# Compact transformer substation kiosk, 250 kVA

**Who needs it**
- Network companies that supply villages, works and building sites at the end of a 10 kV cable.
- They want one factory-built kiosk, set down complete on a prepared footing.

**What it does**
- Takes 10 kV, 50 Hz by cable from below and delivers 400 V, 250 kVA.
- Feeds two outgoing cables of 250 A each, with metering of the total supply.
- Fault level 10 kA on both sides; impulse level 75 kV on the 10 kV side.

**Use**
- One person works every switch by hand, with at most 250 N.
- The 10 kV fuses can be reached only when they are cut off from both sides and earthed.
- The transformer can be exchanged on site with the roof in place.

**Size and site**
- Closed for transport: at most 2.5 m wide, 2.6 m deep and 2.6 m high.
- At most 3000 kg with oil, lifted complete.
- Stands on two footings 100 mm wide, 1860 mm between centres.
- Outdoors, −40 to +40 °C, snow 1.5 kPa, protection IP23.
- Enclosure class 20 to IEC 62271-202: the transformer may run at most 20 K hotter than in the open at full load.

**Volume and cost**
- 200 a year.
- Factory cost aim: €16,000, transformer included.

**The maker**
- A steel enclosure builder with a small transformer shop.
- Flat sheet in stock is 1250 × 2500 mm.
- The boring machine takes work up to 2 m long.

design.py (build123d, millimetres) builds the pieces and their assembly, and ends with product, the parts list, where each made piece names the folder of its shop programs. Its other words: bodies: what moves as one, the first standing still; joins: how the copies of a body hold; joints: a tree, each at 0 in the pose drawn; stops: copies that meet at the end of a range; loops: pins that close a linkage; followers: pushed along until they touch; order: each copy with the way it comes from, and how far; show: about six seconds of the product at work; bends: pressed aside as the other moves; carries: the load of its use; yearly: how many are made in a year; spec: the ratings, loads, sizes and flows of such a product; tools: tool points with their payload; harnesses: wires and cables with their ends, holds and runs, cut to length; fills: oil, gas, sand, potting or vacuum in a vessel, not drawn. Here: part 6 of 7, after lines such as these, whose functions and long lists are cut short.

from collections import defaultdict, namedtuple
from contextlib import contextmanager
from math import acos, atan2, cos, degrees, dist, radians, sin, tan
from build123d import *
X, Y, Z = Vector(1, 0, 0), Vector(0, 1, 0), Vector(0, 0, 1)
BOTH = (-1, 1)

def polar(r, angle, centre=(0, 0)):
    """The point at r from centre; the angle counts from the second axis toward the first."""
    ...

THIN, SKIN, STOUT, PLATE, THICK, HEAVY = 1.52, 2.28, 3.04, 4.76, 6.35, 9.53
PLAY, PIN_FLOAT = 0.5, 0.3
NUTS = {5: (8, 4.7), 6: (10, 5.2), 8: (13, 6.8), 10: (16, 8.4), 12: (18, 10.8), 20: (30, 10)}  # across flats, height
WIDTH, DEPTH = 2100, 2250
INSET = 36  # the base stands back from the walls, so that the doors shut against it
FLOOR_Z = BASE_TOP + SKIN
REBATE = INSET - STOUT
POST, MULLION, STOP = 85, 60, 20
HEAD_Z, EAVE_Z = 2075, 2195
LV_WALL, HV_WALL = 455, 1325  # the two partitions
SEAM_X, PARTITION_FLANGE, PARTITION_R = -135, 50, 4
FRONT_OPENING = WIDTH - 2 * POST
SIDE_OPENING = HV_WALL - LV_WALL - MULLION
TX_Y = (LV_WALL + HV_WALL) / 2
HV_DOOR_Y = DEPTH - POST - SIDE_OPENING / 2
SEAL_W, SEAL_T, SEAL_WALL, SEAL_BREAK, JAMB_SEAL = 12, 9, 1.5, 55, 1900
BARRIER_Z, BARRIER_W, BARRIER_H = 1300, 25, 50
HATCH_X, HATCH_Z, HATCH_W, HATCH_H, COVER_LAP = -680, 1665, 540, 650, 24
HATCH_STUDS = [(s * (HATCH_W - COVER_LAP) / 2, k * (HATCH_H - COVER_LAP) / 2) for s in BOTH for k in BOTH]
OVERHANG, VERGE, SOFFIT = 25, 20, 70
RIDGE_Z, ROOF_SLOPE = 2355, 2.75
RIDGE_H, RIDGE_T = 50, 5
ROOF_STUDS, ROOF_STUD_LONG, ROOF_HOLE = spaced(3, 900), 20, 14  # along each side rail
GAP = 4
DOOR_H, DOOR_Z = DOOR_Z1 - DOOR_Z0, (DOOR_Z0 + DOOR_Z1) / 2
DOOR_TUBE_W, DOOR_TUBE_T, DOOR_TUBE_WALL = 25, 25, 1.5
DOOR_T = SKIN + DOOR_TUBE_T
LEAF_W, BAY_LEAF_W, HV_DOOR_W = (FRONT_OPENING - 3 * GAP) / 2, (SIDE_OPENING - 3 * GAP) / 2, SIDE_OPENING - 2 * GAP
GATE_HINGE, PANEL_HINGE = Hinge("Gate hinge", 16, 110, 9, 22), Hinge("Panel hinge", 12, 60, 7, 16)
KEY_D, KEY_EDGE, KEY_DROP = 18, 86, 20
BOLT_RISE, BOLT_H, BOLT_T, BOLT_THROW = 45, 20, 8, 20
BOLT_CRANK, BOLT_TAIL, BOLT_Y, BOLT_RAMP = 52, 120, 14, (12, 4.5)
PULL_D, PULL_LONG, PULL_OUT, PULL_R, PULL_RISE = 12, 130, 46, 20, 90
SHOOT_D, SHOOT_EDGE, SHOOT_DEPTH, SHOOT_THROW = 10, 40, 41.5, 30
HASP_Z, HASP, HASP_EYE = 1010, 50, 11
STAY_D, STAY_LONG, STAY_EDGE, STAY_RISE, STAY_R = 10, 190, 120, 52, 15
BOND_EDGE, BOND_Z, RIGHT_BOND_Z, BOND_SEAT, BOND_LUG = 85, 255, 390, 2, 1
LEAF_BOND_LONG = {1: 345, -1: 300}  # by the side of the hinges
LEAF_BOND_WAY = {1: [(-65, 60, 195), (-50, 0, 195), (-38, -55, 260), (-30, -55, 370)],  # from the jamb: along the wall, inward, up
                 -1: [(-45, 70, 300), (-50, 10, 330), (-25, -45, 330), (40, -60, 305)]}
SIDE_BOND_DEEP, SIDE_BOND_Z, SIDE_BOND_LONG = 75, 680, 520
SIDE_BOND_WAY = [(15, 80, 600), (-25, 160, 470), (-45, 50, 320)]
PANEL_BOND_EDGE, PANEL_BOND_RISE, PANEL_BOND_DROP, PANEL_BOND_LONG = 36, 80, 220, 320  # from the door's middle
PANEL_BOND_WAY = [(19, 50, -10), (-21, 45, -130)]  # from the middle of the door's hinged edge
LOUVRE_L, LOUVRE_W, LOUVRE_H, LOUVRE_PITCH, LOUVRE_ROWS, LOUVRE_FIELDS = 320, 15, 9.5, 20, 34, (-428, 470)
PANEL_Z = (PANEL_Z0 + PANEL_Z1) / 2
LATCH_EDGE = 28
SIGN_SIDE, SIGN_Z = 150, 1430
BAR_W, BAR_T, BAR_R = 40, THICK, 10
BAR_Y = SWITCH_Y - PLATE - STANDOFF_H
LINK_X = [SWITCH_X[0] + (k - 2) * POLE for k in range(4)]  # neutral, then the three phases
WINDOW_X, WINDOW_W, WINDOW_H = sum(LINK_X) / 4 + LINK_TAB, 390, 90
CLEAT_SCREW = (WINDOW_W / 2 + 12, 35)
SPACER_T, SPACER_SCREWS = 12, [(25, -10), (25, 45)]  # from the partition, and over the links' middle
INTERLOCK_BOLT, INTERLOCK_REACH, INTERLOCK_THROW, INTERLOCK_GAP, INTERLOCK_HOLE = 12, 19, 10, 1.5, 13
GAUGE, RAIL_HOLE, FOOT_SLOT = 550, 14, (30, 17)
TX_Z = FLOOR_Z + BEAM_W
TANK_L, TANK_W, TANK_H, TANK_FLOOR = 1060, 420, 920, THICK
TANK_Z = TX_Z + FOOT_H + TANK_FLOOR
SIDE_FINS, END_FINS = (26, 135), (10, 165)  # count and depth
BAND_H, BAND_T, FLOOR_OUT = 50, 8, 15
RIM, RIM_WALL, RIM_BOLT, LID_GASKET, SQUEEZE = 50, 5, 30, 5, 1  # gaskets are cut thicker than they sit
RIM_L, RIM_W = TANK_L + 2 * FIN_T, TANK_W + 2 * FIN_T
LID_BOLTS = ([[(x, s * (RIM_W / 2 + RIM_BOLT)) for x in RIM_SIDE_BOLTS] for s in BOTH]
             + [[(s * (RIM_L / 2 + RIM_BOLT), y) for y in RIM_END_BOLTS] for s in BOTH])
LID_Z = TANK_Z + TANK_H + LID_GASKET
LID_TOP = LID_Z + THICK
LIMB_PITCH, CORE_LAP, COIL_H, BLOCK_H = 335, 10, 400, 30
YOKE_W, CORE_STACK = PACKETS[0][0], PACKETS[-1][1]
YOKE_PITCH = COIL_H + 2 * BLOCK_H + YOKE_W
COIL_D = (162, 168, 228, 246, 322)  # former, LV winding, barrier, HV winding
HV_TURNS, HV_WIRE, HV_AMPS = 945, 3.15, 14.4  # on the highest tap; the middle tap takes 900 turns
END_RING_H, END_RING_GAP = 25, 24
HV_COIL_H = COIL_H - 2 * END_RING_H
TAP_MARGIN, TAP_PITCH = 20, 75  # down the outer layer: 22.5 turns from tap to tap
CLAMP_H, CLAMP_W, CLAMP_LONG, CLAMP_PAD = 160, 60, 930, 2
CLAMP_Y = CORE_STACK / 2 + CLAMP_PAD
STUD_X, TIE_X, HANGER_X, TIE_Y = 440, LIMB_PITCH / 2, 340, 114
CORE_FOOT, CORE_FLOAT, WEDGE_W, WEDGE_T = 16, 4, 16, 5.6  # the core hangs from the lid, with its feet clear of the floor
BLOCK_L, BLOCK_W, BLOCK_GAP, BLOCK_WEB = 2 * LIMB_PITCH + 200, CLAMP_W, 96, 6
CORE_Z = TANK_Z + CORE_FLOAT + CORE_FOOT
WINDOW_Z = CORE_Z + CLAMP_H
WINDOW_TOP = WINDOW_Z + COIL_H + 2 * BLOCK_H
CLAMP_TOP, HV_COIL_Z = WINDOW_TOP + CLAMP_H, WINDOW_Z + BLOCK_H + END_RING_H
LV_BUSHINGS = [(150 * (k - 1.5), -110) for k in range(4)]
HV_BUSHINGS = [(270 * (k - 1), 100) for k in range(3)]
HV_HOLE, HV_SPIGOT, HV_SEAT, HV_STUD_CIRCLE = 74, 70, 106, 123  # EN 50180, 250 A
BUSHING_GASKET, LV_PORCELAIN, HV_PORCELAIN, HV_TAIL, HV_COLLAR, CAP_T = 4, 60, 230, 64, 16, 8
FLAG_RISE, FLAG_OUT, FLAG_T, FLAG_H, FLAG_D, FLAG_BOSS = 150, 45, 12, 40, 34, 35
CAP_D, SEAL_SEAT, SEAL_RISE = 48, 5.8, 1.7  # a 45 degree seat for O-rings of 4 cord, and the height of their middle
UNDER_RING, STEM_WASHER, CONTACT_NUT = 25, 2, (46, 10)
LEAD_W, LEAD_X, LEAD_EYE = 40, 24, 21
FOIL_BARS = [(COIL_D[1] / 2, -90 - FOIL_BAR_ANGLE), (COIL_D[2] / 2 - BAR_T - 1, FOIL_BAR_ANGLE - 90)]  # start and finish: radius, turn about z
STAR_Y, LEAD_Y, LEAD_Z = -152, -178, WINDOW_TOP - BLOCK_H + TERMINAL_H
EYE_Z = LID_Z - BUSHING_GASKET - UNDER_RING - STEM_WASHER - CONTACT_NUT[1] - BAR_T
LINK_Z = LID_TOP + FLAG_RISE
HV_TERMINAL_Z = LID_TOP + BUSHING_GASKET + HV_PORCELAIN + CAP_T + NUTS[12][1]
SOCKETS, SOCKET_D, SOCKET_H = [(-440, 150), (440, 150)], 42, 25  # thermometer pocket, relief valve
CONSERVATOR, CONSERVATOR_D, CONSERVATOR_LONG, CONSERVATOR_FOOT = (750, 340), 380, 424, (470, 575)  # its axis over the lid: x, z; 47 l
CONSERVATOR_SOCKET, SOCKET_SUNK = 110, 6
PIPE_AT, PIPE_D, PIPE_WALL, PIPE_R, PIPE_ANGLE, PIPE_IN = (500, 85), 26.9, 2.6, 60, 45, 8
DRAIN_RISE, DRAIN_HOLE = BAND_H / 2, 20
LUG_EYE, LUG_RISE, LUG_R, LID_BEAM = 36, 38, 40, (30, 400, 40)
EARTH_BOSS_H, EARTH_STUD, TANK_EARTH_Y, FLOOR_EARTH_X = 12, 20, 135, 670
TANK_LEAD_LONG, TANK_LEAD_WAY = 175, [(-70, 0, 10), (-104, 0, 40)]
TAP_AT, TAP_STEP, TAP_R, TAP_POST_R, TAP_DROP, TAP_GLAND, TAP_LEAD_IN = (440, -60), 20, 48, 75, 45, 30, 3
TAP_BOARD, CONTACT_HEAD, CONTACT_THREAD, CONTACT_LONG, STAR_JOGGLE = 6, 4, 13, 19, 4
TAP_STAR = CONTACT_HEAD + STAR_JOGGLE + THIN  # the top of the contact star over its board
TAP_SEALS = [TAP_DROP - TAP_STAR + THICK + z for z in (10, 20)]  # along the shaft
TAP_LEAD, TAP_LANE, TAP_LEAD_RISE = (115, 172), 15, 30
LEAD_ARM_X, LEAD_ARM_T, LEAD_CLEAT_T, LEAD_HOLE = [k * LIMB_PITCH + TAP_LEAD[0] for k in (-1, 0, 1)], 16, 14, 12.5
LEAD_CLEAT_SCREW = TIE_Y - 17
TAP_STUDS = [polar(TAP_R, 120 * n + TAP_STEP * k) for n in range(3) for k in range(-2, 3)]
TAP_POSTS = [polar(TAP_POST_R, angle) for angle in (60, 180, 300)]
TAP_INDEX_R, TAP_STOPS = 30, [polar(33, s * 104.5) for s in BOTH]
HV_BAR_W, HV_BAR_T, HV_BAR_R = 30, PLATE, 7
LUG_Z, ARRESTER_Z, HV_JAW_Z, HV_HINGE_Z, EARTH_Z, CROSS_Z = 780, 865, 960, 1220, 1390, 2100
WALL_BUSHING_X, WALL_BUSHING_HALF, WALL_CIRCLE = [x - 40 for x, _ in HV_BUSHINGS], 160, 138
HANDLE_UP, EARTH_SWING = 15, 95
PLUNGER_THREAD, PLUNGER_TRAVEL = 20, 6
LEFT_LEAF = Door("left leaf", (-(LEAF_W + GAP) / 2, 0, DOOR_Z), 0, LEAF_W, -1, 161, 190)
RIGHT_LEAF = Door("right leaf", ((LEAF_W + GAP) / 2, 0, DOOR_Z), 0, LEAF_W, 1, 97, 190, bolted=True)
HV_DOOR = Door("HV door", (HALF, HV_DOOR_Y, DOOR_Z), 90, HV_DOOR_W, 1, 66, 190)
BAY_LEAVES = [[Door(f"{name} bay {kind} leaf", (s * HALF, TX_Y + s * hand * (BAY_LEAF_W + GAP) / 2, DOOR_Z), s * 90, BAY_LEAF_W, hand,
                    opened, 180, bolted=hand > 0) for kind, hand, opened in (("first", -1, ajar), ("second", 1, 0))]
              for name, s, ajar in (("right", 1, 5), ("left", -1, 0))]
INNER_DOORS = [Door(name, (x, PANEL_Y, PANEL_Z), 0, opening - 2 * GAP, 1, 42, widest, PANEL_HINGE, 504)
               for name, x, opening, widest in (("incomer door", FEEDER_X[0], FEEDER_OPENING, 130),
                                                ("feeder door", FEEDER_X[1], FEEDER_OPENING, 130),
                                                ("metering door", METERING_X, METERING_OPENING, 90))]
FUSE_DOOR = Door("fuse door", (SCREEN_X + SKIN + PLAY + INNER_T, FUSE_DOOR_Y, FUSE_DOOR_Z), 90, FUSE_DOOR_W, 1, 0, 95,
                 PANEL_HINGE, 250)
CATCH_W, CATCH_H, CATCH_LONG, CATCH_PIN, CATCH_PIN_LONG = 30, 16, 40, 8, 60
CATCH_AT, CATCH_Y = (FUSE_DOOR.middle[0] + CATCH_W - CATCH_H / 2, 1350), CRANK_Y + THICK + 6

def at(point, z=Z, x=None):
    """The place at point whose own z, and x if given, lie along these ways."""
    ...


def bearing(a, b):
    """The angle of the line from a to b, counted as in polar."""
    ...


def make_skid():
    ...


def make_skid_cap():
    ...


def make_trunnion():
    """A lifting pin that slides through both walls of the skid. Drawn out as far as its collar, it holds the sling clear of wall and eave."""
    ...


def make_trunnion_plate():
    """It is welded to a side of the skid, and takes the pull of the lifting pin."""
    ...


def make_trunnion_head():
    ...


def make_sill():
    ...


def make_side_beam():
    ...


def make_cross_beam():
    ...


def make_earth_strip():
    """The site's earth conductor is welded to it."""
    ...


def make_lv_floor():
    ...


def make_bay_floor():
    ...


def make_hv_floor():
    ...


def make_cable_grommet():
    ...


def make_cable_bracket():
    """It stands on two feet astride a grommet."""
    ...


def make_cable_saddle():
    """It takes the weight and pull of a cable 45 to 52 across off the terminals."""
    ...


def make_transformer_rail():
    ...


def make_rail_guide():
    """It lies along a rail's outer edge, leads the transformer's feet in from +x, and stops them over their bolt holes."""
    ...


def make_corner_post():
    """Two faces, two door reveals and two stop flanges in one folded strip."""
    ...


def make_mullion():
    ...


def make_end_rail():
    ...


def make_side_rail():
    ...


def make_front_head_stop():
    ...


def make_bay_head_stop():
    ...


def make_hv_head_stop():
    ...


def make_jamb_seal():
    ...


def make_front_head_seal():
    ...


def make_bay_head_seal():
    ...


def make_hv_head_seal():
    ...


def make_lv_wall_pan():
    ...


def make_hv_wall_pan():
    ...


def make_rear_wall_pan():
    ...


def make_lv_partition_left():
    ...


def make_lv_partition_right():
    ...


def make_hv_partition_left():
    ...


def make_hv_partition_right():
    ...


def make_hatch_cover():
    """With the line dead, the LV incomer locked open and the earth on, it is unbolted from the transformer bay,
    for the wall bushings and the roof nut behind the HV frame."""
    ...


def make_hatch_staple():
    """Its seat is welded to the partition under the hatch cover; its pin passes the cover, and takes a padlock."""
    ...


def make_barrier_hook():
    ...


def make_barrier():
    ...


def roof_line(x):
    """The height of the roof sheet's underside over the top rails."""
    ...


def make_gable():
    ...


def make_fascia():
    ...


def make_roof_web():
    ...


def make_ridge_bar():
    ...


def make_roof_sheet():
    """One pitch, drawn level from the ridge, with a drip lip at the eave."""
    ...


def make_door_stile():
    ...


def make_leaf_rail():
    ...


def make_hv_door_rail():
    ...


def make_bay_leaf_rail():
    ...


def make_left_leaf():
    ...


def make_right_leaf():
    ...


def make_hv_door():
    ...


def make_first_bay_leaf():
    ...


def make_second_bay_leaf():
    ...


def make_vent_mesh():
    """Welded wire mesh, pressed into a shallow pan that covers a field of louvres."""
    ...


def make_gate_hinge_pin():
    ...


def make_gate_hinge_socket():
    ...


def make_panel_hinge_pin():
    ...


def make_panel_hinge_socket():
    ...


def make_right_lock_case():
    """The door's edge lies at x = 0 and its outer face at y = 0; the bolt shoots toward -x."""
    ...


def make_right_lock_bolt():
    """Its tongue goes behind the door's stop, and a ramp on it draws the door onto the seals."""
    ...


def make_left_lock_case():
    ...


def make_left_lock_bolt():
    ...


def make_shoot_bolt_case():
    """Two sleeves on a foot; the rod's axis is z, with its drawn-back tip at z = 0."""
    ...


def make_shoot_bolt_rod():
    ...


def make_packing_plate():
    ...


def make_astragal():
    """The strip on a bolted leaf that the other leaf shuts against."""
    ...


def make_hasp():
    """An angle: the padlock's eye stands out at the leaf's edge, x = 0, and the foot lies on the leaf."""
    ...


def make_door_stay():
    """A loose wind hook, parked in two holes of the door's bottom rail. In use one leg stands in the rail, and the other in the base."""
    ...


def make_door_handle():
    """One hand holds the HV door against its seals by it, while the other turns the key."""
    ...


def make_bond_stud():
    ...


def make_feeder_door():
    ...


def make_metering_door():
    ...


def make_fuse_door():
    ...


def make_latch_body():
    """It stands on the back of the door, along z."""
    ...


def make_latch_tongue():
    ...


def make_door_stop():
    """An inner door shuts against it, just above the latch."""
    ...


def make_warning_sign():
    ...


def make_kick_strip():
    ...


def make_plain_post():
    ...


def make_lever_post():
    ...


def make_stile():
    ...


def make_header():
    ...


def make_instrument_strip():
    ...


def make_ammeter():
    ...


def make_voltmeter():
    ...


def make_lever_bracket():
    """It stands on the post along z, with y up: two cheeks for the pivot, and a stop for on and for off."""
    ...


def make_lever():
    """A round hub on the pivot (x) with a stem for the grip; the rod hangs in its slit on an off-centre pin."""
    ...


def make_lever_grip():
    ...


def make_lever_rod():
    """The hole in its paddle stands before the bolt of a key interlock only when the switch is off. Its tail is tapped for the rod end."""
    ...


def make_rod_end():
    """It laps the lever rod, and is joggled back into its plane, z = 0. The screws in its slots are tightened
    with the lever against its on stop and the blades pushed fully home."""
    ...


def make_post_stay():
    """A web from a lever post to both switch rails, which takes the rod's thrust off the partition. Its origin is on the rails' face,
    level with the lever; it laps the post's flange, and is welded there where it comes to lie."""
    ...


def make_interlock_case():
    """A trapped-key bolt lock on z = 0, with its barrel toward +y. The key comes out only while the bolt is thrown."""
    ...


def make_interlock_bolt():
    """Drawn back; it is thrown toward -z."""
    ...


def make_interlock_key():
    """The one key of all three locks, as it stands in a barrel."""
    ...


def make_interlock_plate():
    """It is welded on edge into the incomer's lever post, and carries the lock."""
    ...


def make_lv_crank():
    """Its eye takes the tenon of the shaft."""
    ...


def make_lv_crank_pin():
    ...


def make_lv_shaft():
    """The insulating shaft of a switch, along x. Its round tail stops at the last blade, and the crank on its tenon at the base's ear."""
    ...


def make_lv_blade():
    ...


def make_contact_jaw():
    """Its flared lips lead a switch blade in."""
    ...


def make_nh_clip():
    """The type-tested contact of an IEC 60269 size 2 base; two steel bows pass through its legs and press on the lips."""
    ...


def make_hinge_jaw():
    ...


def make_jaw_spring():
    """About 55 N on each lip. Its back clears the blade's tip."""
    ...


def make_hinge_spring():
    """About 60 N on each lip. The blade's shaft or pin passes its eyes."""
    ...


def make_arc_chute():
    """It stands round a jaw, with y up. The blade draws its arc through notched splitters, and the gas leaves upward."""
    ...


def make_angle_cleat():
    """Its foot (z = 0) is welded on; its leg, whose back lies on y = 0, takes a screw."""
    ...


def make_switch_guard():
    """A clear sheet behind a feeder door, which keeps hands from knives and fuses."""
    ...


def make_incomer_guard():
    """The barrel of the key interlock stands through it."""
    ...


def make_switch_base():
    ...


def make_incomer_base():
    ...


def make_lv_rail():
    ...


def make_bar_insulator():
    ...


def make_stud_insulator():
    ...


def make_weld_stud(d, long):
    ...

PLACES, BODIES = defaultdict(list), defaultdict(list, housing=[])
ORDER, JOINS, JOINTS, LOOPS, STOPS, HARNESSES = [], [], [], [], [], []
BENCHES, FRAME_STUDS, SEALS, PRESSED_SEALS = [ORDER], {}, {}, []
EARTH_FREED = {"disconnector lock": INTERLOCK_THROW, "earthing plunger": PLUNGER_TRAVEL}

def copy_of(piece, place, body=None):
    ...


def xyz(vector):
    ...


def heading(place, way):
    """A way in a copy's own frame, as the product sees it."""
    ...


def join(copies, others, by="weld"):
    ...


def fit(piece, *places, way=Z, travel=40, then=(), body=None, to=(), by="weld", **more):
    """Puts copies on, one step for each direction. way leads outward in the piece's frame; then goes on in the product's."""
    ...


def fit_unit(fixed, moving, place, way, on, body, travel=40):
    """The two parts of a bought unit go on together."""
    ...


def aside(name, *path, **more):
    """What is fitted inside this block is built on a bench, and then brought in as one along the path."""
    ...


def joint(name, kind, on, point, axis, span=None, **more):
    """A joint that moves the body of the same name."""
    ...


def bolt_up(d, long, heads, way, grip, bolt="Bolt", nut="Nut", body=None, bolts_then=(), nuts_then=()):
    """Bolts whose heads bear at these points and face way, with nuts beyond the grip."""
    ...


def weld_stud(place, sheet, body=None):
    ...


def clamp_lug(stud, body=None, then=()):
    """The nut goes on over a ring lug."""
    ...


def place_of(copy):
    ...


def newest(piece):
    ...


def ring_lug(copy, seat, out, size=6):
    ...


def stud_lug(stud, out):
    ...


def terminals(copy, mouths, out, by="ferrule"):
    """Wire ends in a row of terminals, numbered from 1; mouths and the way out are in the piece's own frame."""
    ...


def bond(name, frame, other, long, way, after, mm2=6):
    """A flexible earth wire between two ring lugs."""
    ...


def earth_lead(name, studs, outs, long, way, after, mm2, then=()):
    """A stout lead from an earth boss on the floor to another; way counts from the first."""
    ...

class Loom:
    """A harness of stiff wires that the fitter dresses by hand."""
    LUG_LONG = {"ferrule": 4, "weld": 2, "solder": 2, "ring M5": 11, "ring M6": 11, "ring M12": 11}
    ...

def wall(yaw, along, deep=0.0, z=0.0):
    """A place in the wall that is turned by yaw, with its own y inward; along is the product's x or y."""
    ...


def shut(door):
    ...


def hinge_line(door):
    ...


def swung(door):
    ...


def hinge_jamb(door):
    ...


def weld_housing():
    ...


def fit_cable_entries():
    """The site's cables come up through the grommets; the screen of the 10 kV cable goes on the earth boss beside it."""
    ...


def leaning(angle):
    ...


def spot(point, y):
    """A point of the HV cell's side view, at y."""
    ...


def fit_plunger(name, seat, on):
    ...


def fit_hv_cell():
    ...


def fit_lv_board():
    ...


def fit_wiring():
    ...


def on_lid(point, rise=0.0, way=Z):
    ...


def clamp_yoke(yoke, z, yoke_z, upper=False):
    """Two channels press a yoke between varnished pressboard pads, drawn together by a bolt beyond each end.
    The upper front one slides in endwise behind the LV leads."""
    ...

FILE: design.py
def build_core_and_coils():
    """The lapped corners of the core are varnished after stacking, and the coils are impregnated."""
    limbs, middle = [k * LIMB_PITCH for k in (-1, 0, 1)], (WINDOW_Z + WINDOW_TOP) / 2
    yoke = fit("Yoke", Pos(0, TX_Y, middle - YOKE_PITCH / 2))
    legs = [fit(piece, at((x, TX_Y, middle), Z, X if x >= 0 else -X), travel=200, to=yoke, by="glue")[0]
            for piece, x in zip(("Outer limb", "Middle limb", "Outer limb"), limbs)]
    clamp_yoke(yoke, WINDOW_Z - CLAMP_H / 2, middle - YOKE_PITCH / 2)
    fit("Sole pad", *[Pos(s * HANGER_X, TX_Y, CORE_Z) for s in BOTH], way=-Z, to=yoke, by="glue")  # varnish
    fit("Core foot", *[Pos(s * HANGER_X, TX_Y, CORE_Z - CORE_FOOT) for s in BOTH], way=-Z)
    fit("Flange bolt M12x20", *[Pos(s * HANGER_X, TX_Y + e * TIE_Y, CORE_Z + PLATE) for s in BOTH for e in BOTH])
    blocks = [(s, TX_Y + s * (CLAMP_Y + BLOCK_W / 2)) for s in BOTH]
    under = fit("Coil block", *[at((0, y, WINDOW_Z), Z, X * s) for s, y in blocks])
    end_rings = []
    for phase, x, leg in zip("ABC", limbs, legs):
        with aside(f"coil {phase}", Z * 650):
            foot, clear = Pos(x, TX_Y, WINDOW_Z + BLOCK_H), COIL_H + BLOCK_H
            former = fit("Coil former", foot)
            with aside(f"foil {phase}", Z * clear):
                inner = fit("LV winding", foot, to=former, by="glue")
                fit("Winding terminal", *[foot * Rot(0, 0, turn) * Pos(r, 0, 0) for r, turn in FOIL_BARS], travel=clear, to=inner)
            for piece, rise in (("Duct strip", 0), ("Coil barrier", 0), ("HV winding", END_RING_H)):
                inner = fit(piece, foot * Pos(0, 0, rise), travel=clear, to=inner, by="glue")
            end_rings += fit("End ring", *[foot * at((0, 0, (COIL_H + s * HV_COIL_H) / 2), Z * s) for s in BOTH], to=inner, by="glue")
        flats = [Location((x, TX_Y, WINDOW_Z + BLOCK_H), (0, 0, 90 * k)) * Pos(YOKE_W / 2, 0, 0) for k in range(4)]
        fit("Coil wedge", *flats, travel=COIL_H + 10, to=[leg], by="glue")  # driven in and varnished
    barriers = fit("Phase barrier", *[at((s * LIMB_PITCH / 2, TX_Y, middle), X) for s in BOTH], way=Y, travel=COIL_H + 40, to=yoke, by="glue")
    foil_ends = [f"Winding terminal-{n}" for n in range(1, 7)]  # the leads are welded on with a chill clamp, over a glass cloth
    fit("Star bar", Pos(0, TX_Y, LEAD_Z), way=-Y, travel=100, to=foil_ends[::2])
    for phase, terminal in zip("ABC", foil_ends[1::2]):
        fit(f"Coil lead {phase}", Pos(0, TX_Y, LEAD_Z), way=-Y, travel=100, to=[terminal])
    wraps = [copy_of("Lead wrap", Pos(x + s * LEAD_X, TX_Y + y, LEAD_Z)) for s, y in zip(BOTH, (STAR_Y, LEAD_Y)) for x in limbs]
    BENCHES[-1].append({"put": wraps, "in_place": "wound"})
    for wrap, lead in zip(wraps, ["Star bar-1"] * 3 + [f"Coil lead {phase}-1" for phase in "ABC"]):
        join([wrap], [lead], "glue")
    over = fit("Coil block", *[at((0, y, WINDOW_TOP), -Z, X * -s) for s, y in blocks], way=-Z)
    for beams, rings in ((under, end_rings[::2]), (over, end_rings[1::2])):
        join(beams, rings, "glue")  # varnished, and pressed by the tie studs
    yoke = fit("Yoke", at((0, TX_Y, middle + YOKE_PITCH / 2), -Z), way=-Z, travel=200, to=legs + barriers, by="glue")
    clamp_yoke(yoke, WINDOW_TOP + CLAMP_H / 2, middle + YOKE_PITCH / 2, upper=True)
    ties = [(s * TIE_X, TX_Y + e * TIE_Y) for s in BOTH for e in BOTH]
    fit("Stud M12x500", *[Pos(x, y, middle + 250) for x, y in ties], travel=700)
    fit("Flange nut M12", *[p for x, y in ties for p in (Pos(x, y, WINDOW_TOP + PLATE), at((x, y, WINDOW_Z - PLATE), -Z))])
    fit("Lead cleat", *[at((s * TIE_X, TX_Y, CLAMP_TOP), X) for s in BOTH], way=Y)
    heads = [Pos(s * TIE_X, TX_Y + e * LEAD_CLEAT_SCREW, CLAMP_TOP + LEAD_CLEAT_T) for s in BOTH for e in BOTH]
    fit("Flange bolt M8x20", *heads)  # with oil-proof thread locker, as on the arms
    fit("Lead arm", *[Pos(x, TX_Y, WINDOW_TOP + PLATE) for x in LEAD_ARM_X], way=Y, travel=60)
    fit("Flange bolt M8x20", *[Pos(x, TX_Y + TIE_Y, WINDOW_TOP + PLATE + LEAD_ARM_T) for x in LEAD_ARM_X], travel=22, then=[Y * 50])


def conservator_sockets(rise=0):
    return [on_lid((CONSERVATOR[0], s * CONSERVATOR_SOCKET), CONSERVATOR[1] + CONSERVATOR_D / 2 - SOCKET_SUNK + rise) for s in BOTH]


def weld_conservator(lid):
    pipe = fit("Conservator pipe", on_lid(PIPE_AT), to=lid)
    with aside("conservator", leaning(PIPE_ANGLE) * 60):
        shell = fit("Conservator shell", on_lid((CONSERVATOR[0], 0), CONSERVATOR[1]), to=pipe)
        fit("Tank socket", *conservator_sockets(), to=shell)
        for s in BOTH:
            fit("Conservator end", on_lid((0, s * (CONSERVATOR_LONG + PLATE) / 2)), way=Y * s, to=shell + lid)


def build_lid():
    lid = fit("Tank lid", Pos(0, TX_Y, LID_Z))
    for s in BOTH:
        beam = fit("Lid beam", on_lid((s * HANGER_X, 0), -THICK, -Z), to=lid)
        fit("Core hanger", *[on_lid((s * HANGER_X, e * TIE_Y), -THICK - LID_BEAM[2], -Z) for e in BOTH], to=beam)
    fit("Lifting lug", *[on_lid((s * HANGER_X, 0)) for s in BOTH], to=lid)
    fit("Tank socket", *[on_lid(p) for p in SOCKETS], to=lid)
    weld_conservator(lid)
    tap = on_lid(TAP_AT)
    gland = fit("Tap gland", tap, to=lid)
    fit("Tap pillar", *[tap * at((*p, -THICK), -Z) for p in TAP_POSTS], to=lid)
    claws = [on_lid(p) * Rot(0, 0, 45 + 90 * k) * Pos(HV_STUD_CIRCLE / 2, 0, 0) for p in HV_BUSHINGS for k in range(4)]
    fit("Claw stud", *claws, to=lid)

    def each(spots, rise, way=Z):
        return [on_lid(p, rise, way) for p in spots]

    top, tail = BUSHING_GASKET + HV_PORCELAIN, BUSHING_GASKET - HV_TAIL
    fit("HV gasket", *each(HV_BUSHINGS, -SQUEEZE / 2), travel=60)
    fit("HV porcelain", *each(HV_BUSHINGS, BUSHING_GASKET), travel=120)
    for k in range(4):
        outward = [heading(claws[k], X) * 40]
        fit("Bushing claw", *claws[k::4], travel=47, then=outward)
        fit("Nut M10", *[c * Pos(0, 0, BUSHING_GASKET + HV_COLLAR + 10) for c in claws[k::4]], travel=17, then=outward)
    fit("HV stem", *each(HV_BUSHINGS, top + 42), travel=380)
    fit("O-ring 12x4", *each(HV_BUSHINGS, top + SEAL_RISE), travel=50)
    fit("HV cap", *each(HV_BUSHINGS, top), *each(HV_BUSHINGS, tail, -Z), travel=50)
    fit("Nut M12", *each(HV_BUSHINGS, top + CAP_T), *each(HV_BUSHINGS, tail - CAP_T, -Z))
    top, tail = BUSHING_GASKET + LV_PORCELAIN, -THICK - BUSHING_GASKET - UNDER_RING
    fit("LV gasket", *each(LV_BUSHINGS, -SQUEEZE / 2))
    fit("LV porcelain", *each(LV_BUSHINGS, BUSHING_GASKET))
    fit("LV gasket", *each(LV_BUSHINGS, SQUEEZE / 2 - THICK, -Z))
    fit("LV under ring", *each(LV_BUSHINGS, -THICK - BUSHING_GASKET, -Z))
    fit("LV stem", *each(LV_BUSHINGS, FLAG_RISE + 15), travel=250)
    fit("O-ring 20x4", *each(LV_BUSHINGS, top + SEAL_RISE), travel=110)
    fit("LV cap", *each(LV_BUSHINGS, top), travel=110)
    fit("Thin nut M20", *each(LV_BUSHINGS, top + CAP_T), travel=100)
    fit("Stem washer", *each(LV_BUSHINGS, tail, -Z), travel=60)
    fit("Contact nut", *each(LV_BUSHINGS, tail - STEM_WASHER, -Z), travel=60)
    fit("Thin nut M20", *each(LV_BUSHINGS, FLAG_RISE - FLAG_BOSS - NUTS[20][1]), travel=70)
    fit("LV flag", *each(LV_BUSHINGS, FLAG_RISE), travel=60)

    board = tap * Pos(0, 0, -THICK - TAP_DROP)
    star = board * Pos(0, 0, TAP_STAR - THIN)
    with aside("tap shaft", Z * -130):
        shaft = fit("Tap shaft", board * Pos(0, 0, TAP_STAR), body="tap switch")
        fit("O-ring 12x2.5", *[board * Pos(0, 0, TAP_STAR + z) for z in TAP_SEALS], travel=50, body="tap switch")
    fit("Tap star", star, way=-Z, body="tap switch")
    fit("Washer bolt M6x16", star * at((0, 0, 0), -Z), body="tap switch")  # with oil-proof thread locker, as all on the board
    with aside("tap board", Z * -60):
        fit("Tap board", board * Pos(0, 0, -TAP_BOARD))
        fit("Tap contact", *[board * Pos(*p, 0) for p in TAP_STUDS])
        fit("Nut M6", *[board * at((*p, -TAP_BOARD), -Z) for p in TAP_STUDS])
    fit("Bolt M6x16", *[board * at((*p, -TAP_BOARD), -Z) for p in TAP_POSTS])
    limits = fit("Spring pin 6x20", *[tap * Pos(*p, TAP_GLAND - 10) for p in TAP_STOPS], to=gland, by="press")
    seat = tap * Pos(0, 0, TAP_GLAND + PLAY)
    handle = fit("Tap handle", seat, body="tap switch")
    fit("Cross pin", seat * at((0, 0, PLUNGER_THREAD / 2), -X), body="tap switch", to=shaft, by="press")
    plunger = fit_plunger("tap plunger", seat * Pos(0, TAP_INDEX_R, PLUNGER_THREAD), "tap switch")
    joint("tap switch", "hinge", "housing", tap.position, Z, (-2 * TAP_STEP, 2 * TAP_STEP),
          after={"tap plunger": PLUNGER_TRAVEL}, holds_by=[plunger, gland[0]])
    JOINTS.append(JOINTS.pop(-2))
    STOPS.extend({"joint": "tap switch", "at": s * 2 * TAP_STEP, "between": [handle[0], limit]} for s, limit in zip(BOTH, limits))


def wire_line_lead(k, tail):
    """The start of the innermost layer leaves through the gap of the end ring, and rises in a paper tube to the tail of its bushing."""
    loom, x, y, top = Loom(f"HV lead {'ABC'[k]}", newest("Washer nut M20")), (k - 1) * LIMB_PITCH, TX_Y + TAP_LEAD[1], HV_COIL_Z + HV_COIL_H
    loom.ends["winding"] = terminals(f"HV winding-{k + 1}", [(0, (COIL_D[3] + HV_WIRE) / 2 + 1, HV_COIL_H)], Vector(0, *polar(1, 45)), "weld")
    loom.ends["bushing"] = ring_lug(f"HV stem-{k + 1}", tail, Y, 12)
    loom.run("winding", (x, y - 35, top + 12), (x, y, top + 22), (tail.position.X, y, tail.position.Z), "bushing", cover="brown sleeve")
    loom.wire(f"HV {'ABC'[k]}", "4 mm2 brown", HV_AMPS, "winding.1", "bushing.1")  # in the oil, insulation and sleeves are paper


def wire_tap_leads(k):
    """Five taps, 2.5% apart, go from an HV winding's outer layer over the yoke to their row of contacts; the star takes one of each row."""
    loom, z = Loom(f"Tap leads {'ABC'[k]}", newest("Washer nut M20")), CLAMP_TOP + TAP_LEAD_RISE
    angle, x, y, lane = bearing((0, 0), TAP_LEAD), LEAD_ARM_X[k], TX_Y + TAP_LEAD[1], TX_Y + (2 * k - 1) * TAP_LANE
    forks = []
    for n in range(5):
        tap, high = f"tap {n + 1}", HV_COIL_H - TAP_MARGIN - n * TAP_PITCH
        loom.ends[tap] = terminals(f"HV winding-{k + 1}", [(*polar(COIL_D[4] / 2, angle), high)], Vector(polar(1, angle)), "weld")
        corner = Vector(x, y, HV_COIL_Z + high)
        if n < 4:
            forks.insert(0, loom.hold(f"over {tap}", corner + Z * 30, Z))
        loom.run(tap, corner, forks[0], cover="brown sleeve")
    cups = [(*p, TAP_BOARD - CONTACT_LONG) for p in TAP_STUDS[10 - 5 * k:15 - 5 * k]]
    # Each lead has a contact of its own, and the middle one is named for its row
    loom.ends["switch"] = terminals("Tap board-1", cups, -Z, "solder") | {"on": f"Tap contact-{13 - 5 * k}"}
    way = [loom.hold(f"cleat {n + 1}", (BOTH[n] * TIE_X, lane, z), X, by=f"Lead cleat-{n + 1}") for n in range(k, 2)]
    if way:
        way = [(x, lane, z), *way, (HANGER_X - 50 + 40 * k, lane, z)]
    riser = loom.hold("arm", (x, y, WINDOW_TOP + PLATE + LEAD_ARM_T / 2), Z, by=f"Lead arm-{k + 1}")
    loom.run(*forks, riser, (x, y, z), *way, (*loom.ends["switch"]["at"][:2], z - 7), "switch", cover="brown sleeve")
    for n in range(1, 6):
        loom.wire(f"Tap {'ABC'[k]}{n}", "4 mm2 brown", HV_AMPS * (n == 3), f"tap {n}.1", f"switch.{n}")


def build_transformer():
    floor = fit("Tank floor", Pos(0, TX_Y, TANK_Z - TANK_FLOOR))
    fit("Tank foot", *[at((s * GAUGE / 2, TX_Y, TX_Z), X) for s in BOTH], way=-Y, to=floor)
    fit("Locating pin", *[Pos(s * HANGER_X, TX_Y, TANK_Z) for s in BOTH], to=floor)
    sides = fit("Tank side", *[at((0, TX_Y + s * TANK_W / 2, TANK_Z), Z, X * s) for s in BOTH], way=Y, to=floor)
    ends = fit("Tank end", *[at((s * TANK_L / 2, TX_Y, TANK_Z), Z, Y * -s) for s in BOTH], way=Y, to=floor + sides)
    bands = [fit(piece, place_of(sheet), way=Y, to=floor + [sheet])[0] for piece, sheets in (("End band", ends), ("Side band", sides)) for sheet in sheets]
    rims = []
    for s, long_wall in zip(BOTH, sides):
        fit("Fin fender", place_of(long_wall) * Pos(0, SIDE_FINS[1], TANK_H / 2), way=Y, to=[long_wall])
        rims += fit("Side rim", at((0, TX_Y + s * RIM_W / 2, TANK_Z + TANK_H), Z, X * -s), way=-Y, to=[long_wall])
    drains = [at((s * (RIM_L / 2 + BAND_T), TX_Y, TANK_Z + DRAIN_RISE), X * s) for s in BOTH]
    for s, end_wall, end_band, drain in zip(BOTH, ends, bands, drains):
        end_rim = fit("End rim", at((s * RIM_L / 2, TX_Y, TANK_Z + TANK_H), Z, Y * s), way=-Y, to=[end_wall] + rims)
        fit("Gasket stop", at((0, TX_Y, TANK_Z + TANK_H), Z, X * s), to=end_rim + rims)
        fit("Tank socket", drain, to=[end_band])
    fit("Earth boss", drains[1] * Pos(TANK_EARTH_Y, 0, 0), to=bands[1:2])
    fit("Drain valve", *[p * Pos(0, 0, SOCKET_H) for p in drains])
    fit("Lid gasket", Pos(0, TX_Y, TANK_Z + TANK_H - SQUEEZE / 2))
    with aside("active part", Z * 1000):
        build_core_and_coils()
        with aside("lid", Z * 150):
            build_lid()
        fit("Flange bolt M12x20", *[at((s * HANGER_X, TX_Y + e * TIE_Y, CLAMP_TOP - PLATE), -Z) for s in BOTH for e in BOTH])
        fit("Washer nut M20", *[at((x, TX_Y + y, EYE_Z), -Z) for x, y in LV_BUSHINGS])
        tails = [on_lid(p, BUSHING_GASKET - HV_TAIL - CAP_T - NUTS[12][1], -Z) for p in HV_BUSHINGS]
        for k, tail in enumerate(tails):
            wire_line_lead(k, tail)
            wire_tap_leads(k)
        fit("Nut M12", *[tail * Pos(0, 0, BOND_LUG) for tail in tails], travel=16)
    for row in LID_BOLTS:
        bolt_up(10, 30, [(x, TX_Y + y, LID_TOP) for x, y in row], Z, THICK + LID_GASKET + RIM_WALL)
    for piece, p in zip(("Thermometer pocket", "Relief valve"), SOCKETS):
        fit(piece, on_lid(p, SOCKET_H), travel=120)
    for piece, place in zip(("Oil gauge", "Breather"), conservator_sockets(SOCKET_H)):
        fit(piece, place, travel=290)


def fit_transformer():
    with aside("transformer", X * 1750):
        build_transformer()
    fit("Washer bolt M12x30", *[Pos(s * GAUGE / 2, TX_Y + e * GAUGE / 2, TX_Z + PLATE) for s in BOTH for e in BOTH], travel=70)
    earth_lead("Tank earth lead", ["Earth boss-2", newest("Earth boss")], (-X, -Z), TANK_LEAD_LONG, TANK_LEAD_WAY, newest("Washer bolt M12x30"), 25)
    stems = [Pos(x, TX_Y + y, HV_TERMINAL_Z) for x, y in HV_BUSHINGS]
    fit("HV dropper", *stems)
    fit("Washer nut M12", *[p * Pos(0, 0, HV_BAR_T) for p in stems])
    bolt_up(10, 25, [(x + 1.5 * HV_BAR_T, stems[0].position.Y, CROSS_Z) for x in WALL_BUSHING_X], X, 2 * HV_BAR_T, "Washer bolt", "Washer nut")
    for phase, x in reversed(list(zip("NABC", LINK_X))):
        fit(f"LV link {phase}", Pos(x, BAR_Y, LINK_Z), way=-X, travel=12, then=[Y * 86, Z * 200])
    bolt_up(12, 35, [(x, BAR_Y - BAR_T, LINK_Z) for x in LINK_X], -Y, 2 * BAR_T, "Washer bolt", "Washer nut", nuts_then=[Z * -70, X * -320])
    bolt_up(12, 35, [(x + FLAG_T / 2, TX_Y + y - FLAG_OUT, LINK_Z) for x, y in LV_BUSHINGS], X, FLAG_T + BAR_T, "Washer bolt", "Washer nut")
    fit("Link spacer", at((SEAM_X + THIN, LV_WALL, LINK_Z), X), way=Y, travel=80)
    fit("Flange bolt M6x16", *[at((SEAM_X - THIN, LV_WALL + y, LINK_Z + z), -X) for y, z in SPACER_SCREWS])
    for s in BOTH:
        fit("Bar cleat", at((WINDOW_X, LV_WALL + THIN, LINK_Z), Y, X * s), way=Y, travel=30, then=[Y * 70])
    heads = [(WINDOW_X + s * CLEAT_SCREW[0], LV_WALL, LINK_Z + k * CLEAT_SCREW[1]) for s in BOTH for k in BOTH]
    bolt_up(6, 16, heads, -Y, 6 + THIN, bolts_then=[Y * -130, Z * -400, X * -150, Y * -400])
    for n, yaw in enumerate((-90, 90)):
        fit("Barrier", wall(yaw, TX_Y, INSET + THIN + 2 * SKIN + PLAY + BARRIER_W / 2, BARRIER_Z),
            then=[heading(wall(yaw, 0), Y) * (BARRIER_W + 6), Z * 950], to=[f"Barrier hook-{2 * n + k}" for k in (1, 2)], by="rests")


def fit_roof():
    with aside("roof", Z * 200):
        gables = fit("Gable", *[wall(yaw, 0, -OVERHANG, EAVE_Z) for yaw in (0, 180)])
        fascias = fit("Fascia", *[wall(yaw, DEPTH / 2, -OVERHANG, EAVE_Z) for yaw in (90, -90)], travel=120, to=gables)
        ridge = fit("Ridge bar", Pos(0, DEPTH / 2, EAVE_Z + roof_line(RIDGE_T / 2) - RIDGE_H), travel=60, to=gables)
        webs = fit("Roof web", *[Pos(0, y, EAVE_Z) for y in (LV_WALL + THIN / 2, HV_WALL - THIN / 2)], way=-Z, travel=170, to=ridge)
        for yaw, fascia in zip((0, 180), fascias):
            pitch = Location((0, DEPTH / 2, EAVE_Z + roof_line(0)), (0, 0, yaw)) * Rot(0, ROOF_SLOPE, 0)
            fit("Roof sheet", pitch, to=gables + webs + ridge + [fascia])
    for stud in PLACES["Roof stud"]:
        by_hatch = [Y * (TX_Y - stud.position.Y)] * (stud.position.X < 0 and stud.position.Y > HV_WALL)
        fit("Washer nut M10", stud * Pos(0, 0, SKIN), travel=ROOF_STUD_LONG, then=[heading(stud, Y) * 200, Z * -560, *by_hatch])
    hatch = at((HATCH_X, HV_WALL - THIN - BOND_SEAT, HATCH_Z), -Y)
    by_doorway = {"travel": 300, "then": [Z * 20, X * -700]}
    fit("Hatch cover", hatch, **by_doorway)
    fit("Flange nut M6", *[hatch * Pos(x, y, SKIN) for x, y in HATCH_STUDS], **by_doorway)


def fit_seals():
    """Each door presses the strip at its hinges and the one over it; a single door also the one at its lock."""
    z, head = HEAD_Z - STOP - JAMB_SEAL / 2, HEAD_Z - STOP + 1 + SEAL_W / 2
    for kind, n, doors, along, opening, jambs in (("Front", 1, [LEFT_LEAF, RIGHT_LEAF], 0, FRONT_OPENING, ("Corner post-1", "Corner post-2")),
                                                  ("HV", 1, [HV_DOOR], HV_DOOR_Y, SIDE_OPENING, ("Mullion-4", "Corner post-3")),
                                                  ("Bay", 1, BAY_LEAVES[0], TX_Y, SIDE_OPENING, ("Mullion-3", "Mullion-4")),
                                                  ("Bay", 2, BAY_LEAVES[1], TX_Y, SIDE_OPENING, ("Mullion-2", "Mullion-1"))):
        stop = wall(doors[0].yaw, along, REBATE)
        upright = {s: fit("Jamb seal", stop * at((s * (opening / 2 - STOP + 1 + SEAL_W / 2), 0, z), -Y, Z), to=[jamb], by="glue")
                   for s, jamb in zip(BOTH, jambs)}
        for door in doors:
            x = 0 if door is HV_DOOR else door.hand * (opening / 2 - STOP + SEAL_BREAK) / 2
            over = fit(f"{kind} head seal", stop * at((x, 0, head), -Y), to=[f"{kind} head stop-{n}"], by="glue")
            SEALS[door.name] = over + upright[door.hand] + upright[-door.hand] * (door is HV_DOOR)


def bond_door(door):
    """An earth wire from the frame's stud to the door's, with slack for the door's whole swing."""
    studs, place, hand = (FRAME_STUDS[door.name], newest("Bond stud")), swung(door), door.hand
    slant = heading(place, Vector(hand, 0, 1).normalized())
    if door.hinge is PANEL_HINGE:
        outs, long = (-Z, Z), PANEL_BOND_LONG
        way = [frame * Pos(door.width / 2 + x, y, z) for frame, (x, y, z) in zip((shut(door), place), PANEL_BOND_WAY)]
    else:
        outs = {RIGHT_LEAF: (leaning(205), heading(place, X)), LEFT_LEAF: (Z, slant)}.get(door, (-Z, slant))
        long, points = (SIDE_BOND_LONG, SIDE_BOND_WAY) if door.yaw else (LEAF_BOND_LONG[hand], LEAF_BOND_WAY[hand])
        way = [hinge_jamb(door) * Pos(hand * x, y, z) for x, y, z in points]
    bond(f"Bond of the {door.name}", *map(stud_lug, studs, outs), long, [step.position for step in way], "@" + door.name)
    for stud, body in zip(studs, (None, door.name)):
        seat, outward = place_of(stud), heading(shut(door), -Y)
        way_in = [heading(seat, Z) * 100]
        if door in INNER_DOORS:
            way_in = [Y * 60, X * (door.middle[0] - door.width / 2 + LATCH_EDGE - seat.position.X), outward * 500]
        elif door.yaw and not body:
            way_in += [Y * (door.middle[1] - seat.position.Y - way_in[0].Y), outward * 500]
        clamp_lug(stud, body, way_in)
        if door.opened < 10 and not body:
            ORDER[-1]["aside"] = dict.fromkeys(BODIES[door.name], xyz(outward * 800))


@contextmanager
def hung(door, after=None):
    """A door is welded up and fitted out on the bench, and dropped onto its hinge pins while it stands square to the wall."""
    axis, way = (shut(door) * Pos(hinge_line(door))).position, Z * door.hand
    joint(door.name, "hinge", "housing", axis, way, (-door.opened, door.widest - door.opened), lifts_off=door.opened > 0,
          **({"after": after} if after else {}))
    turn = {"turn": {"at": xyz(axis), "axis": xyz(way), "angle": 90 - door.opened}} if door.opened < 90 else {}
    with aside(door.name, Z * (door.hinge.long * 0.3 + 2), heading(shut(door), -Y) * 60, **turn):
        yield


def weld_hinge_sockets(door, edge):
    fit(f"{door.hinge.name} socket", *[swung(door) * Pos(hinge_line(door) + Z * s * door.spread) for s in BOTH],
        way=X * door.hand, body=door.name, to=edge)


def weld_door_frame(door, rail, skin):
    """Gives the stile at the hinges, the free stile, the bottom rail and the top rail."""
    def member(outward, along):
        middle = Vector(outward.X * door.width / 2, SKIN + DOOR_TUBE_T / 2, outward.Z * DOOR_H / 2)
        return swung(door) * at(middle, outward.cross(along), along) * Pos(0, 0, -DOOR_TUBE_T / 2)

    stiles = fit("Door stile", *[member(X * s * door.hand, Z) for s in (1, -1)], way=-Y, body=door.name, to=skin)
    return stiles + fit(rail, *[member(Z * s, X * door.hand) for s in BOTH], way=-Y, body=door.name, to=skin + stiles)


def hang_inner_door(door, piece, after=None):
    place = swung(door)
    with hung(door, after):
        leaf = fit(piece, place, body=door.name)
        weld_hinge_sockets(door, leaf)
        seat = place * at((LATCH_EDGE - door.width / 2, THIN, 0), Y, -Z)
        latch = fit_unit("Latch body", "Latch tongue", seat, Z, door.name, f"{door.name} latch")
        join(latch[:1], leaf)
        joint(f"{door.name} latch", "hinge", door.name, seat.position, heading(seat, Z), (0, 90), holds_by=latch)
        weld_stud(place * at((door.width / 2 - PANEL_BOND_EDGE, THIN, -PANEL_BOND_DROP), Y), leaf, door.name)
        if door is FUSE_DOOR:
            fit("Door catch", at(spot(CATCH_AT, CATCH_Y), Y), way=X, body=door.name, to=leaf)
        else:
            fit("Warning sign", place * at((0, 0, SIGN_Z - PANEL_Z), -Y), body=door.name, to=leaf, by="glue")
            STOPS.append({"joint": door.name, "at": -door.opened, "between": leaf + [f"Door stop-{INNER_DOORS.index(door) + 1}"]})
    bond_door(door)

def hang_outer_door(door, piece, rail, after=None):
    place, edge, body = swung(door), door.hand * door.width / 2, door.name
    with hung(door, after):
        leaf = fit(piece, place, body=body)
        hinge_stile, free_stile, bottom_rail, top_rail = weld_door_frame(door, rail, leaf)
        PRESSED_SEALS.extend(zip(SEALS[door.name], (top_rail, hinge_stile, free_stile)))
        weld_hinge_sockets(door, [hinge_stile])
        if door.width == BAY_LEAF_W:
            fit("Vent mesh", *[place * at((0, SKIN, z), Y) for z in LOUVRE_FIELDS], body=body, to=leaf)
        high = RIGHT_BOND_Z if door is RIGHT_LEAF else BOND_Z
        weld_stud(place * at((edge - door.hand * BOND_EDGE, SKIN, high - DOOR_Z), Y), leaf, body)
        if door.yaw == 0:
            fit("Hasp", place * at((-edge, 0, HASP_Z - DOOR_Z), Z * door.hand, X * door.hand), way=-Y, body=body, to=leaf)
        if door.bolted:
            fit("Astragal", place * Pos(-edge, DOOR_T, FLOOR_Z + GAP - DOOR_Z), way=Y, body=body, to=[free_stile])
            upper = place * Pos(SHOOT_EDGE - edge, SHOOT_DEPTH, DOOR_H / 2 - 3)
            lower = place * at((SHOOT_EDGE - edge, SHOOT_DEPTH + THICK, FLOOR_Z + 3 - DOOR_Z), -Z, -X)
            pad = fit("Packing plate", lower * at((0, SKIN - SHOOT_DEPTH - THICK, -88), Y), body=body, to=leaf)
            for name, seat, under in ((f"{body} upper bolt", upper, leaf), (f"{body} lower bolt", lower, pad)):
                unit = fit_unit("Shoot bolt case", "Shoot bolt rod", seat, Y, body, name)
                join(unit[:1], under)
                joint(name, "slide", body, seat.position, heading(seat, Z), (0, SHOOT_THROW), holds_by=unit)
        else:
            seat, handed = place * Pos(-edge, 0, 0), "Right" if door.hand > 0 else "Left"
            lock = fit_unit(f"{handed} lock case", f"{handed} lock bolt", seat, Y, body, f"{body} lock")
            join(lock[:1], leaf)
            guide = seat * Pos(door.hand * KEY_EDGE, BOLT_Y + BOLT_T / 2, BOLT_RISE)
            joint(f"{body} lock", "slide", body, guide.position, heading(seat, X * -door.hand), (0, BOLT_THROW), holds_by=lock)
        if door is HV_DOOR:
            fit("Door handle", place * at((KEY_EDGE / 2 - edge, 0, PULL_RISE), -Y, Z), body=body, to=leaf)
        if door in (LEFT_LEAF, HV_DOOR):
            pivot = (edge - door.hand * STAY_EDGE, SKIN + DOOR_TUBE_T / 2, DOOR_TUBE_WALL - DOOR_H / 2)
            # It is lifted, swung out and dropped into its keep by hand
            fit("Door stay", place * at(pivot, Z, X * -door.hand), body=body, to=[bottom_rail], by="rests")
    bond_door(door)


def hang_doors():
    for door, piece in zip(INNER_DOORS, ("Feeder door", "Feeder door", "Metering door")):
        hang_inner_door(door, piece)
    hang_inner_door(FUSE_DOOR, "Fuse door", {HV_DOOR.name: 110, "fuse room lock": INTERLOCK_THROW})
    fit("Spring pin 8x60", at(spot(CATCH_AT, CATCH_Y + CATCH_LONG - CATCH_PIN_LONG), Y), travel=60, body=FUSE_DOOR.name, to=["Door catch-1"], by="press")
    inner_shut = {door.name: -door.opened for door in INNER_DOORS}
    hang_outer_door(LEFT_LEAF, "Left leaf", "Leaf rail", inner_shut)
    hang_outer_door(RIGHT_LEAF, "Right leaf", "Leaf rail", inner_shut)
    handle_in = EARTH_FREED | {"earthing handle": -EARTH_SWING}
    hang_outer_door(HV_DOOR, "HV door", "HV door rail", handle_in)
    for (first, second), clear in zip(BAY_LEAVES, (handle_in, {})):
        hang_outer_door(second, "Second bay leaf", "Bay leaf rail", {first.name: 60} | clear)
        hang_outer_door(first, "First bay leaf", "Bay leaf rail")


weld_housing()
fit_cable_entries()
fit_hv_cell()
fit_lv_board()
fit_transformer()
fit_wiring()
fit_roof()
fit_seals()
hang_doors()


def copies(piece, shape):
    return [place * shape for place in PLACES[piece]]


if __name__ == "__main__":
    assembly = Compound(children=[
        *copies("Skid", make_skid()),  # Skid
        *copies("Skid cap", make_skid_cap()),  # Skid cap
        *copies("Trunnion", make_trunnion()),  # Trunnion
        *copies("Trunnion head", make_trunnion_head()),  # Trunnion head
        *copies("Trunnion plate", make_trunnion_plate()),  # Trunnion plate
        *copies("Sill", make_sill()),  # Sill
        *copies("Side beam", make_side_beam()),  # Side beam
        *copies("Cross beam", make_cross_beam()),  # Cross beam
        *copies("Earth strip", make_earth_strip()),  # Earth strip
        *copies("LV floor", make_lv_floor()),  # LV floor
        *copies("Bay floor", make_bay_floor()),  # Bay floor
        *copies("HV floor", make_hv_floor()),  # HV floor
        *copies("Cable grommet", make_cable_grommet()),  # Cable grommet
        *copies("Cable bracket", make_cable_bracket()),  # Cable bracket
        *copies("Cable saddle", make_cable_saddle()),  # Cable saddle
        *copies("Transformer rail", make_transformer_rail()),  # Transformer rail
        *copies("Rail guide", make_rail_guide()),  # Rail guide
        *copies("Corner post", make_corner_post()),  # Corner post
        *copies("Mullion", make_mullion()),  # Mullion
        *copies("End rail", make_end_rail()),  # End rail
        *copies("Side rail", make_side_rail()),  # Side rail
        *copies("Front head stop", make_front_head_stop()),  # Front head stop
        *copies("Bay head stop", make_bay_head_stop()),  # Bay head stop
        *copies("HV head stop", make_hv_head_stop()),  # HV head stop
        *copies("Jamb seal", make_jamb_seal()),  # Jamb seal
        *copies("Front head seal", make_front_head_seal()),  # Front head seal
        *copies("Bay head seal", make_bay_head_seal()),  # Bay head seal
        *copies("HV head seal", make_hv_head_seal()),  # HV head seal
        *copies("LV wall pan", make_lv_wall_pan()),  # LV wall pan
        *copies("HV wall pan", make_hv_wall_pan()),  # HV wall pan
        *copies("Rear wall pan", make_rear_wall_pan()),  # Rear wall pan
        *copies("LV partition left", make_lv_partition_left()),  # LV partition left
        *copies("LV partition right", make_lv_partition_right()),  # LV partition right
        *copies("HV partition left", make_hv_partition_left()),  # HV partition left
        *copies("HV partition right", make_hv_partition_right()),  # HV partition right
        *copies("Hatch cover", make_hatch_cover()),  # Hatch cover
        *copies("Hatch staple", make_hatch_staple()),  # Hatch staple
        *copies("Barrier hook", make_barrier_hook()),  # Barrier hook
        *copies("Barrier", make_barrier()),  # Barrier
        *copies("Gable", make_gable()),  # Gable
        *copies("Fascia", make_fascia()),  # Fascia
        *copies("Roof web", make_roof_web()),  # Roof web
        *copies("Ridge bar", make_ridge_bar()),  # Ridge bar
        *copies("Roof sheet", make_roof_sheet()),  # Roof sheet
        *copies("Roof stud", make_weld_stud(10, ROOF_STUD_LONG)),  # Roof stud
        *copies("Door stile", make_door_stile()),  # Door stile
        *copies("Leaf rail", make_leaf_rail()),  # Leaf rail
        *copies("HV door rail", make_hv_door_rail()),  # HV door rail
        *copies("Bay leaf rail", make_bay_leaf_rail()),  # Bay leaf rail
        *copies("Left leaf", make_left_leaf()),  # Left leaf
        *copies("Right leaf", make_right_leaf()),  # Right leaf
        *copies("HV door", make_hv_door()),  # HV door
        *copies("First bay leaf", make_first_bay_leaf()),  # First bay leaf
        *copies("Second bay leaf", make_second_bay_leaf()),  # Second bay leaf
        *copies("Vent mesh", make_vent_mesh()),  # Vent mesh
        *copies("Gate hinge pin", make_gate_hinge_pin()),  # Gate hinge pin
        *copies("Gate hinge socket", make_gate_hinge_socket()),  # Gate hinge socket
        *copies("Panel hinge pin", make_panel_hinge_pin()),  # Panel hinge pin
        *copies("Panel hinge socket", make_panel_hinge_socket()),  # Panel hinge socket
        *copies("Right lock case", make_right_lock_case()),  # Right lock case
        *copies("Right lock bolt", make_right_lock_bolt()),  # Right lock bolt
        *copies("Left lock case", make_left_lock_case()),  # Left lock case
        *copies("Left lock bolt", make_left_lock_bolt()),  # Left lock bolt
        *copies("Shoot bolt case", make_shoot_bolt_case()),  # Shoot bolt case
        *copies("Shoot bolt rod", make_shoot_bolt_rod()),  # Shoot bolt rod
        *copies("Packing plate", make_packing_plate()),  # Packing plate
        *copies("Astragal", make_astragal()),  # Astragal
        *copies("Hasp", make_hasp()),  # Hasp
        *copies("Door stay", make_door_stay()),  # Door stay
        *copies("Door handle", make_door_handle()),  # Door handle
        *copies("Bond stud", make_bond_stud()),  # Bond stud
        *copies("Feeder door", make_feeder_door()),  # Feeder door
        *copies("Metering door", make_metering_door()),  # Metering door
        *copies("Fuse door", make_fuse_door()),  # Fuse door
        *copies("Latch body", make_latch_body()),  # Latch body
        *copies("Latch tongue", make_latch_tongue()),  # Latch tongue
        *copies("Door stop", make_door_stop()),  # Door stop
        *copies("Warning sign", make_warning_sign()),  # Warning sign
        *copies("Kick strip", make_kick_strip()),  # Kick strip
        *copies("Plain post", make_plain_post()),  # Plain post
        *copies("Lever post", make_lever_post()),  # Lever post
        *copies("Stile", make_stile()),  # Stile
        *copies("Header", make_header()),  # Header
        *copies("Instrument strip", make_instrument_strip()),  # Instrument strip
        *copies("Ammeter", make_ammeter()),  # Ammeter
        *copies("Voltmeter", make_voltmeter()),  # Voltmeter
        *copies("Lever bracket", make_lever_bracket()),  # Lever bracket
        *copies("Lever", make_lever()),  # Lever
        *copies("Lever grip", make_lever_grip()),  # Lever grip
        *copies("Lever rod", make_lever_rod()),  # Lever rod
        *copies("Rod end", make_rod_end()),  # Rod end
        *copies("Post stay", make_post_stay()),  # Post stay
        *copies("Interlock case", make_interlock_case()),  # Interlock case
        *copies("Interlock bolt", make_interlock_bolt()),  # Interlock bolt
        *copies("Interlock key", make_interlock_key()),  # Interlock key
        *copies("Interlock plate", make_interlock_plate()),  # Interlock plate
        *copies("LV crank", make_lv_crank()),  # LV crank
        *copies("LV crank pin", make_lv_crank_pin()),  # LV crank pin
        *copies("LV shaft", make_lv_shaft()),  # LV shaft
        *copies("LV blade", make_lv_blade()),  # LV blade
        *copies("Contact jaw", make_contact_jaw()),  # Contact jaw
        *copies("NH clip", make_nh_clip()),  # NH clip
        *copies("Hinge jaw", make_hinge_jaw()),  # Hinge jaw
        *copies("Jaw spring", make_jaw_spring()),  # Jaw spring
        *copies("Hinge spring", make_hinge_spring()),  # Hinge spring
        *copies("Arc chute", make_arc_chute()),  # Arc chute
        *copies("Angle cleat", make_angle_cleat()),  # Angle cleat
        *copies("Switch guard", make_switch_guard()),  # Switch guard
        *copies("Incomer guard", make_incomer_guard()),  # Incomer guard
        *copies("Switch base", make_switch_base()),  # Switch base
        *copies("Incomer base", make_incomer_base()),  # Incomer base
        *copies("LV rail", make_lv_rail()),  # LV rail
        *copies("Bar insulator", make_bar_insulator()),  # Bar insulator
        *copies("Stud insulator", make_stud_insulator()),  # Stud insulator
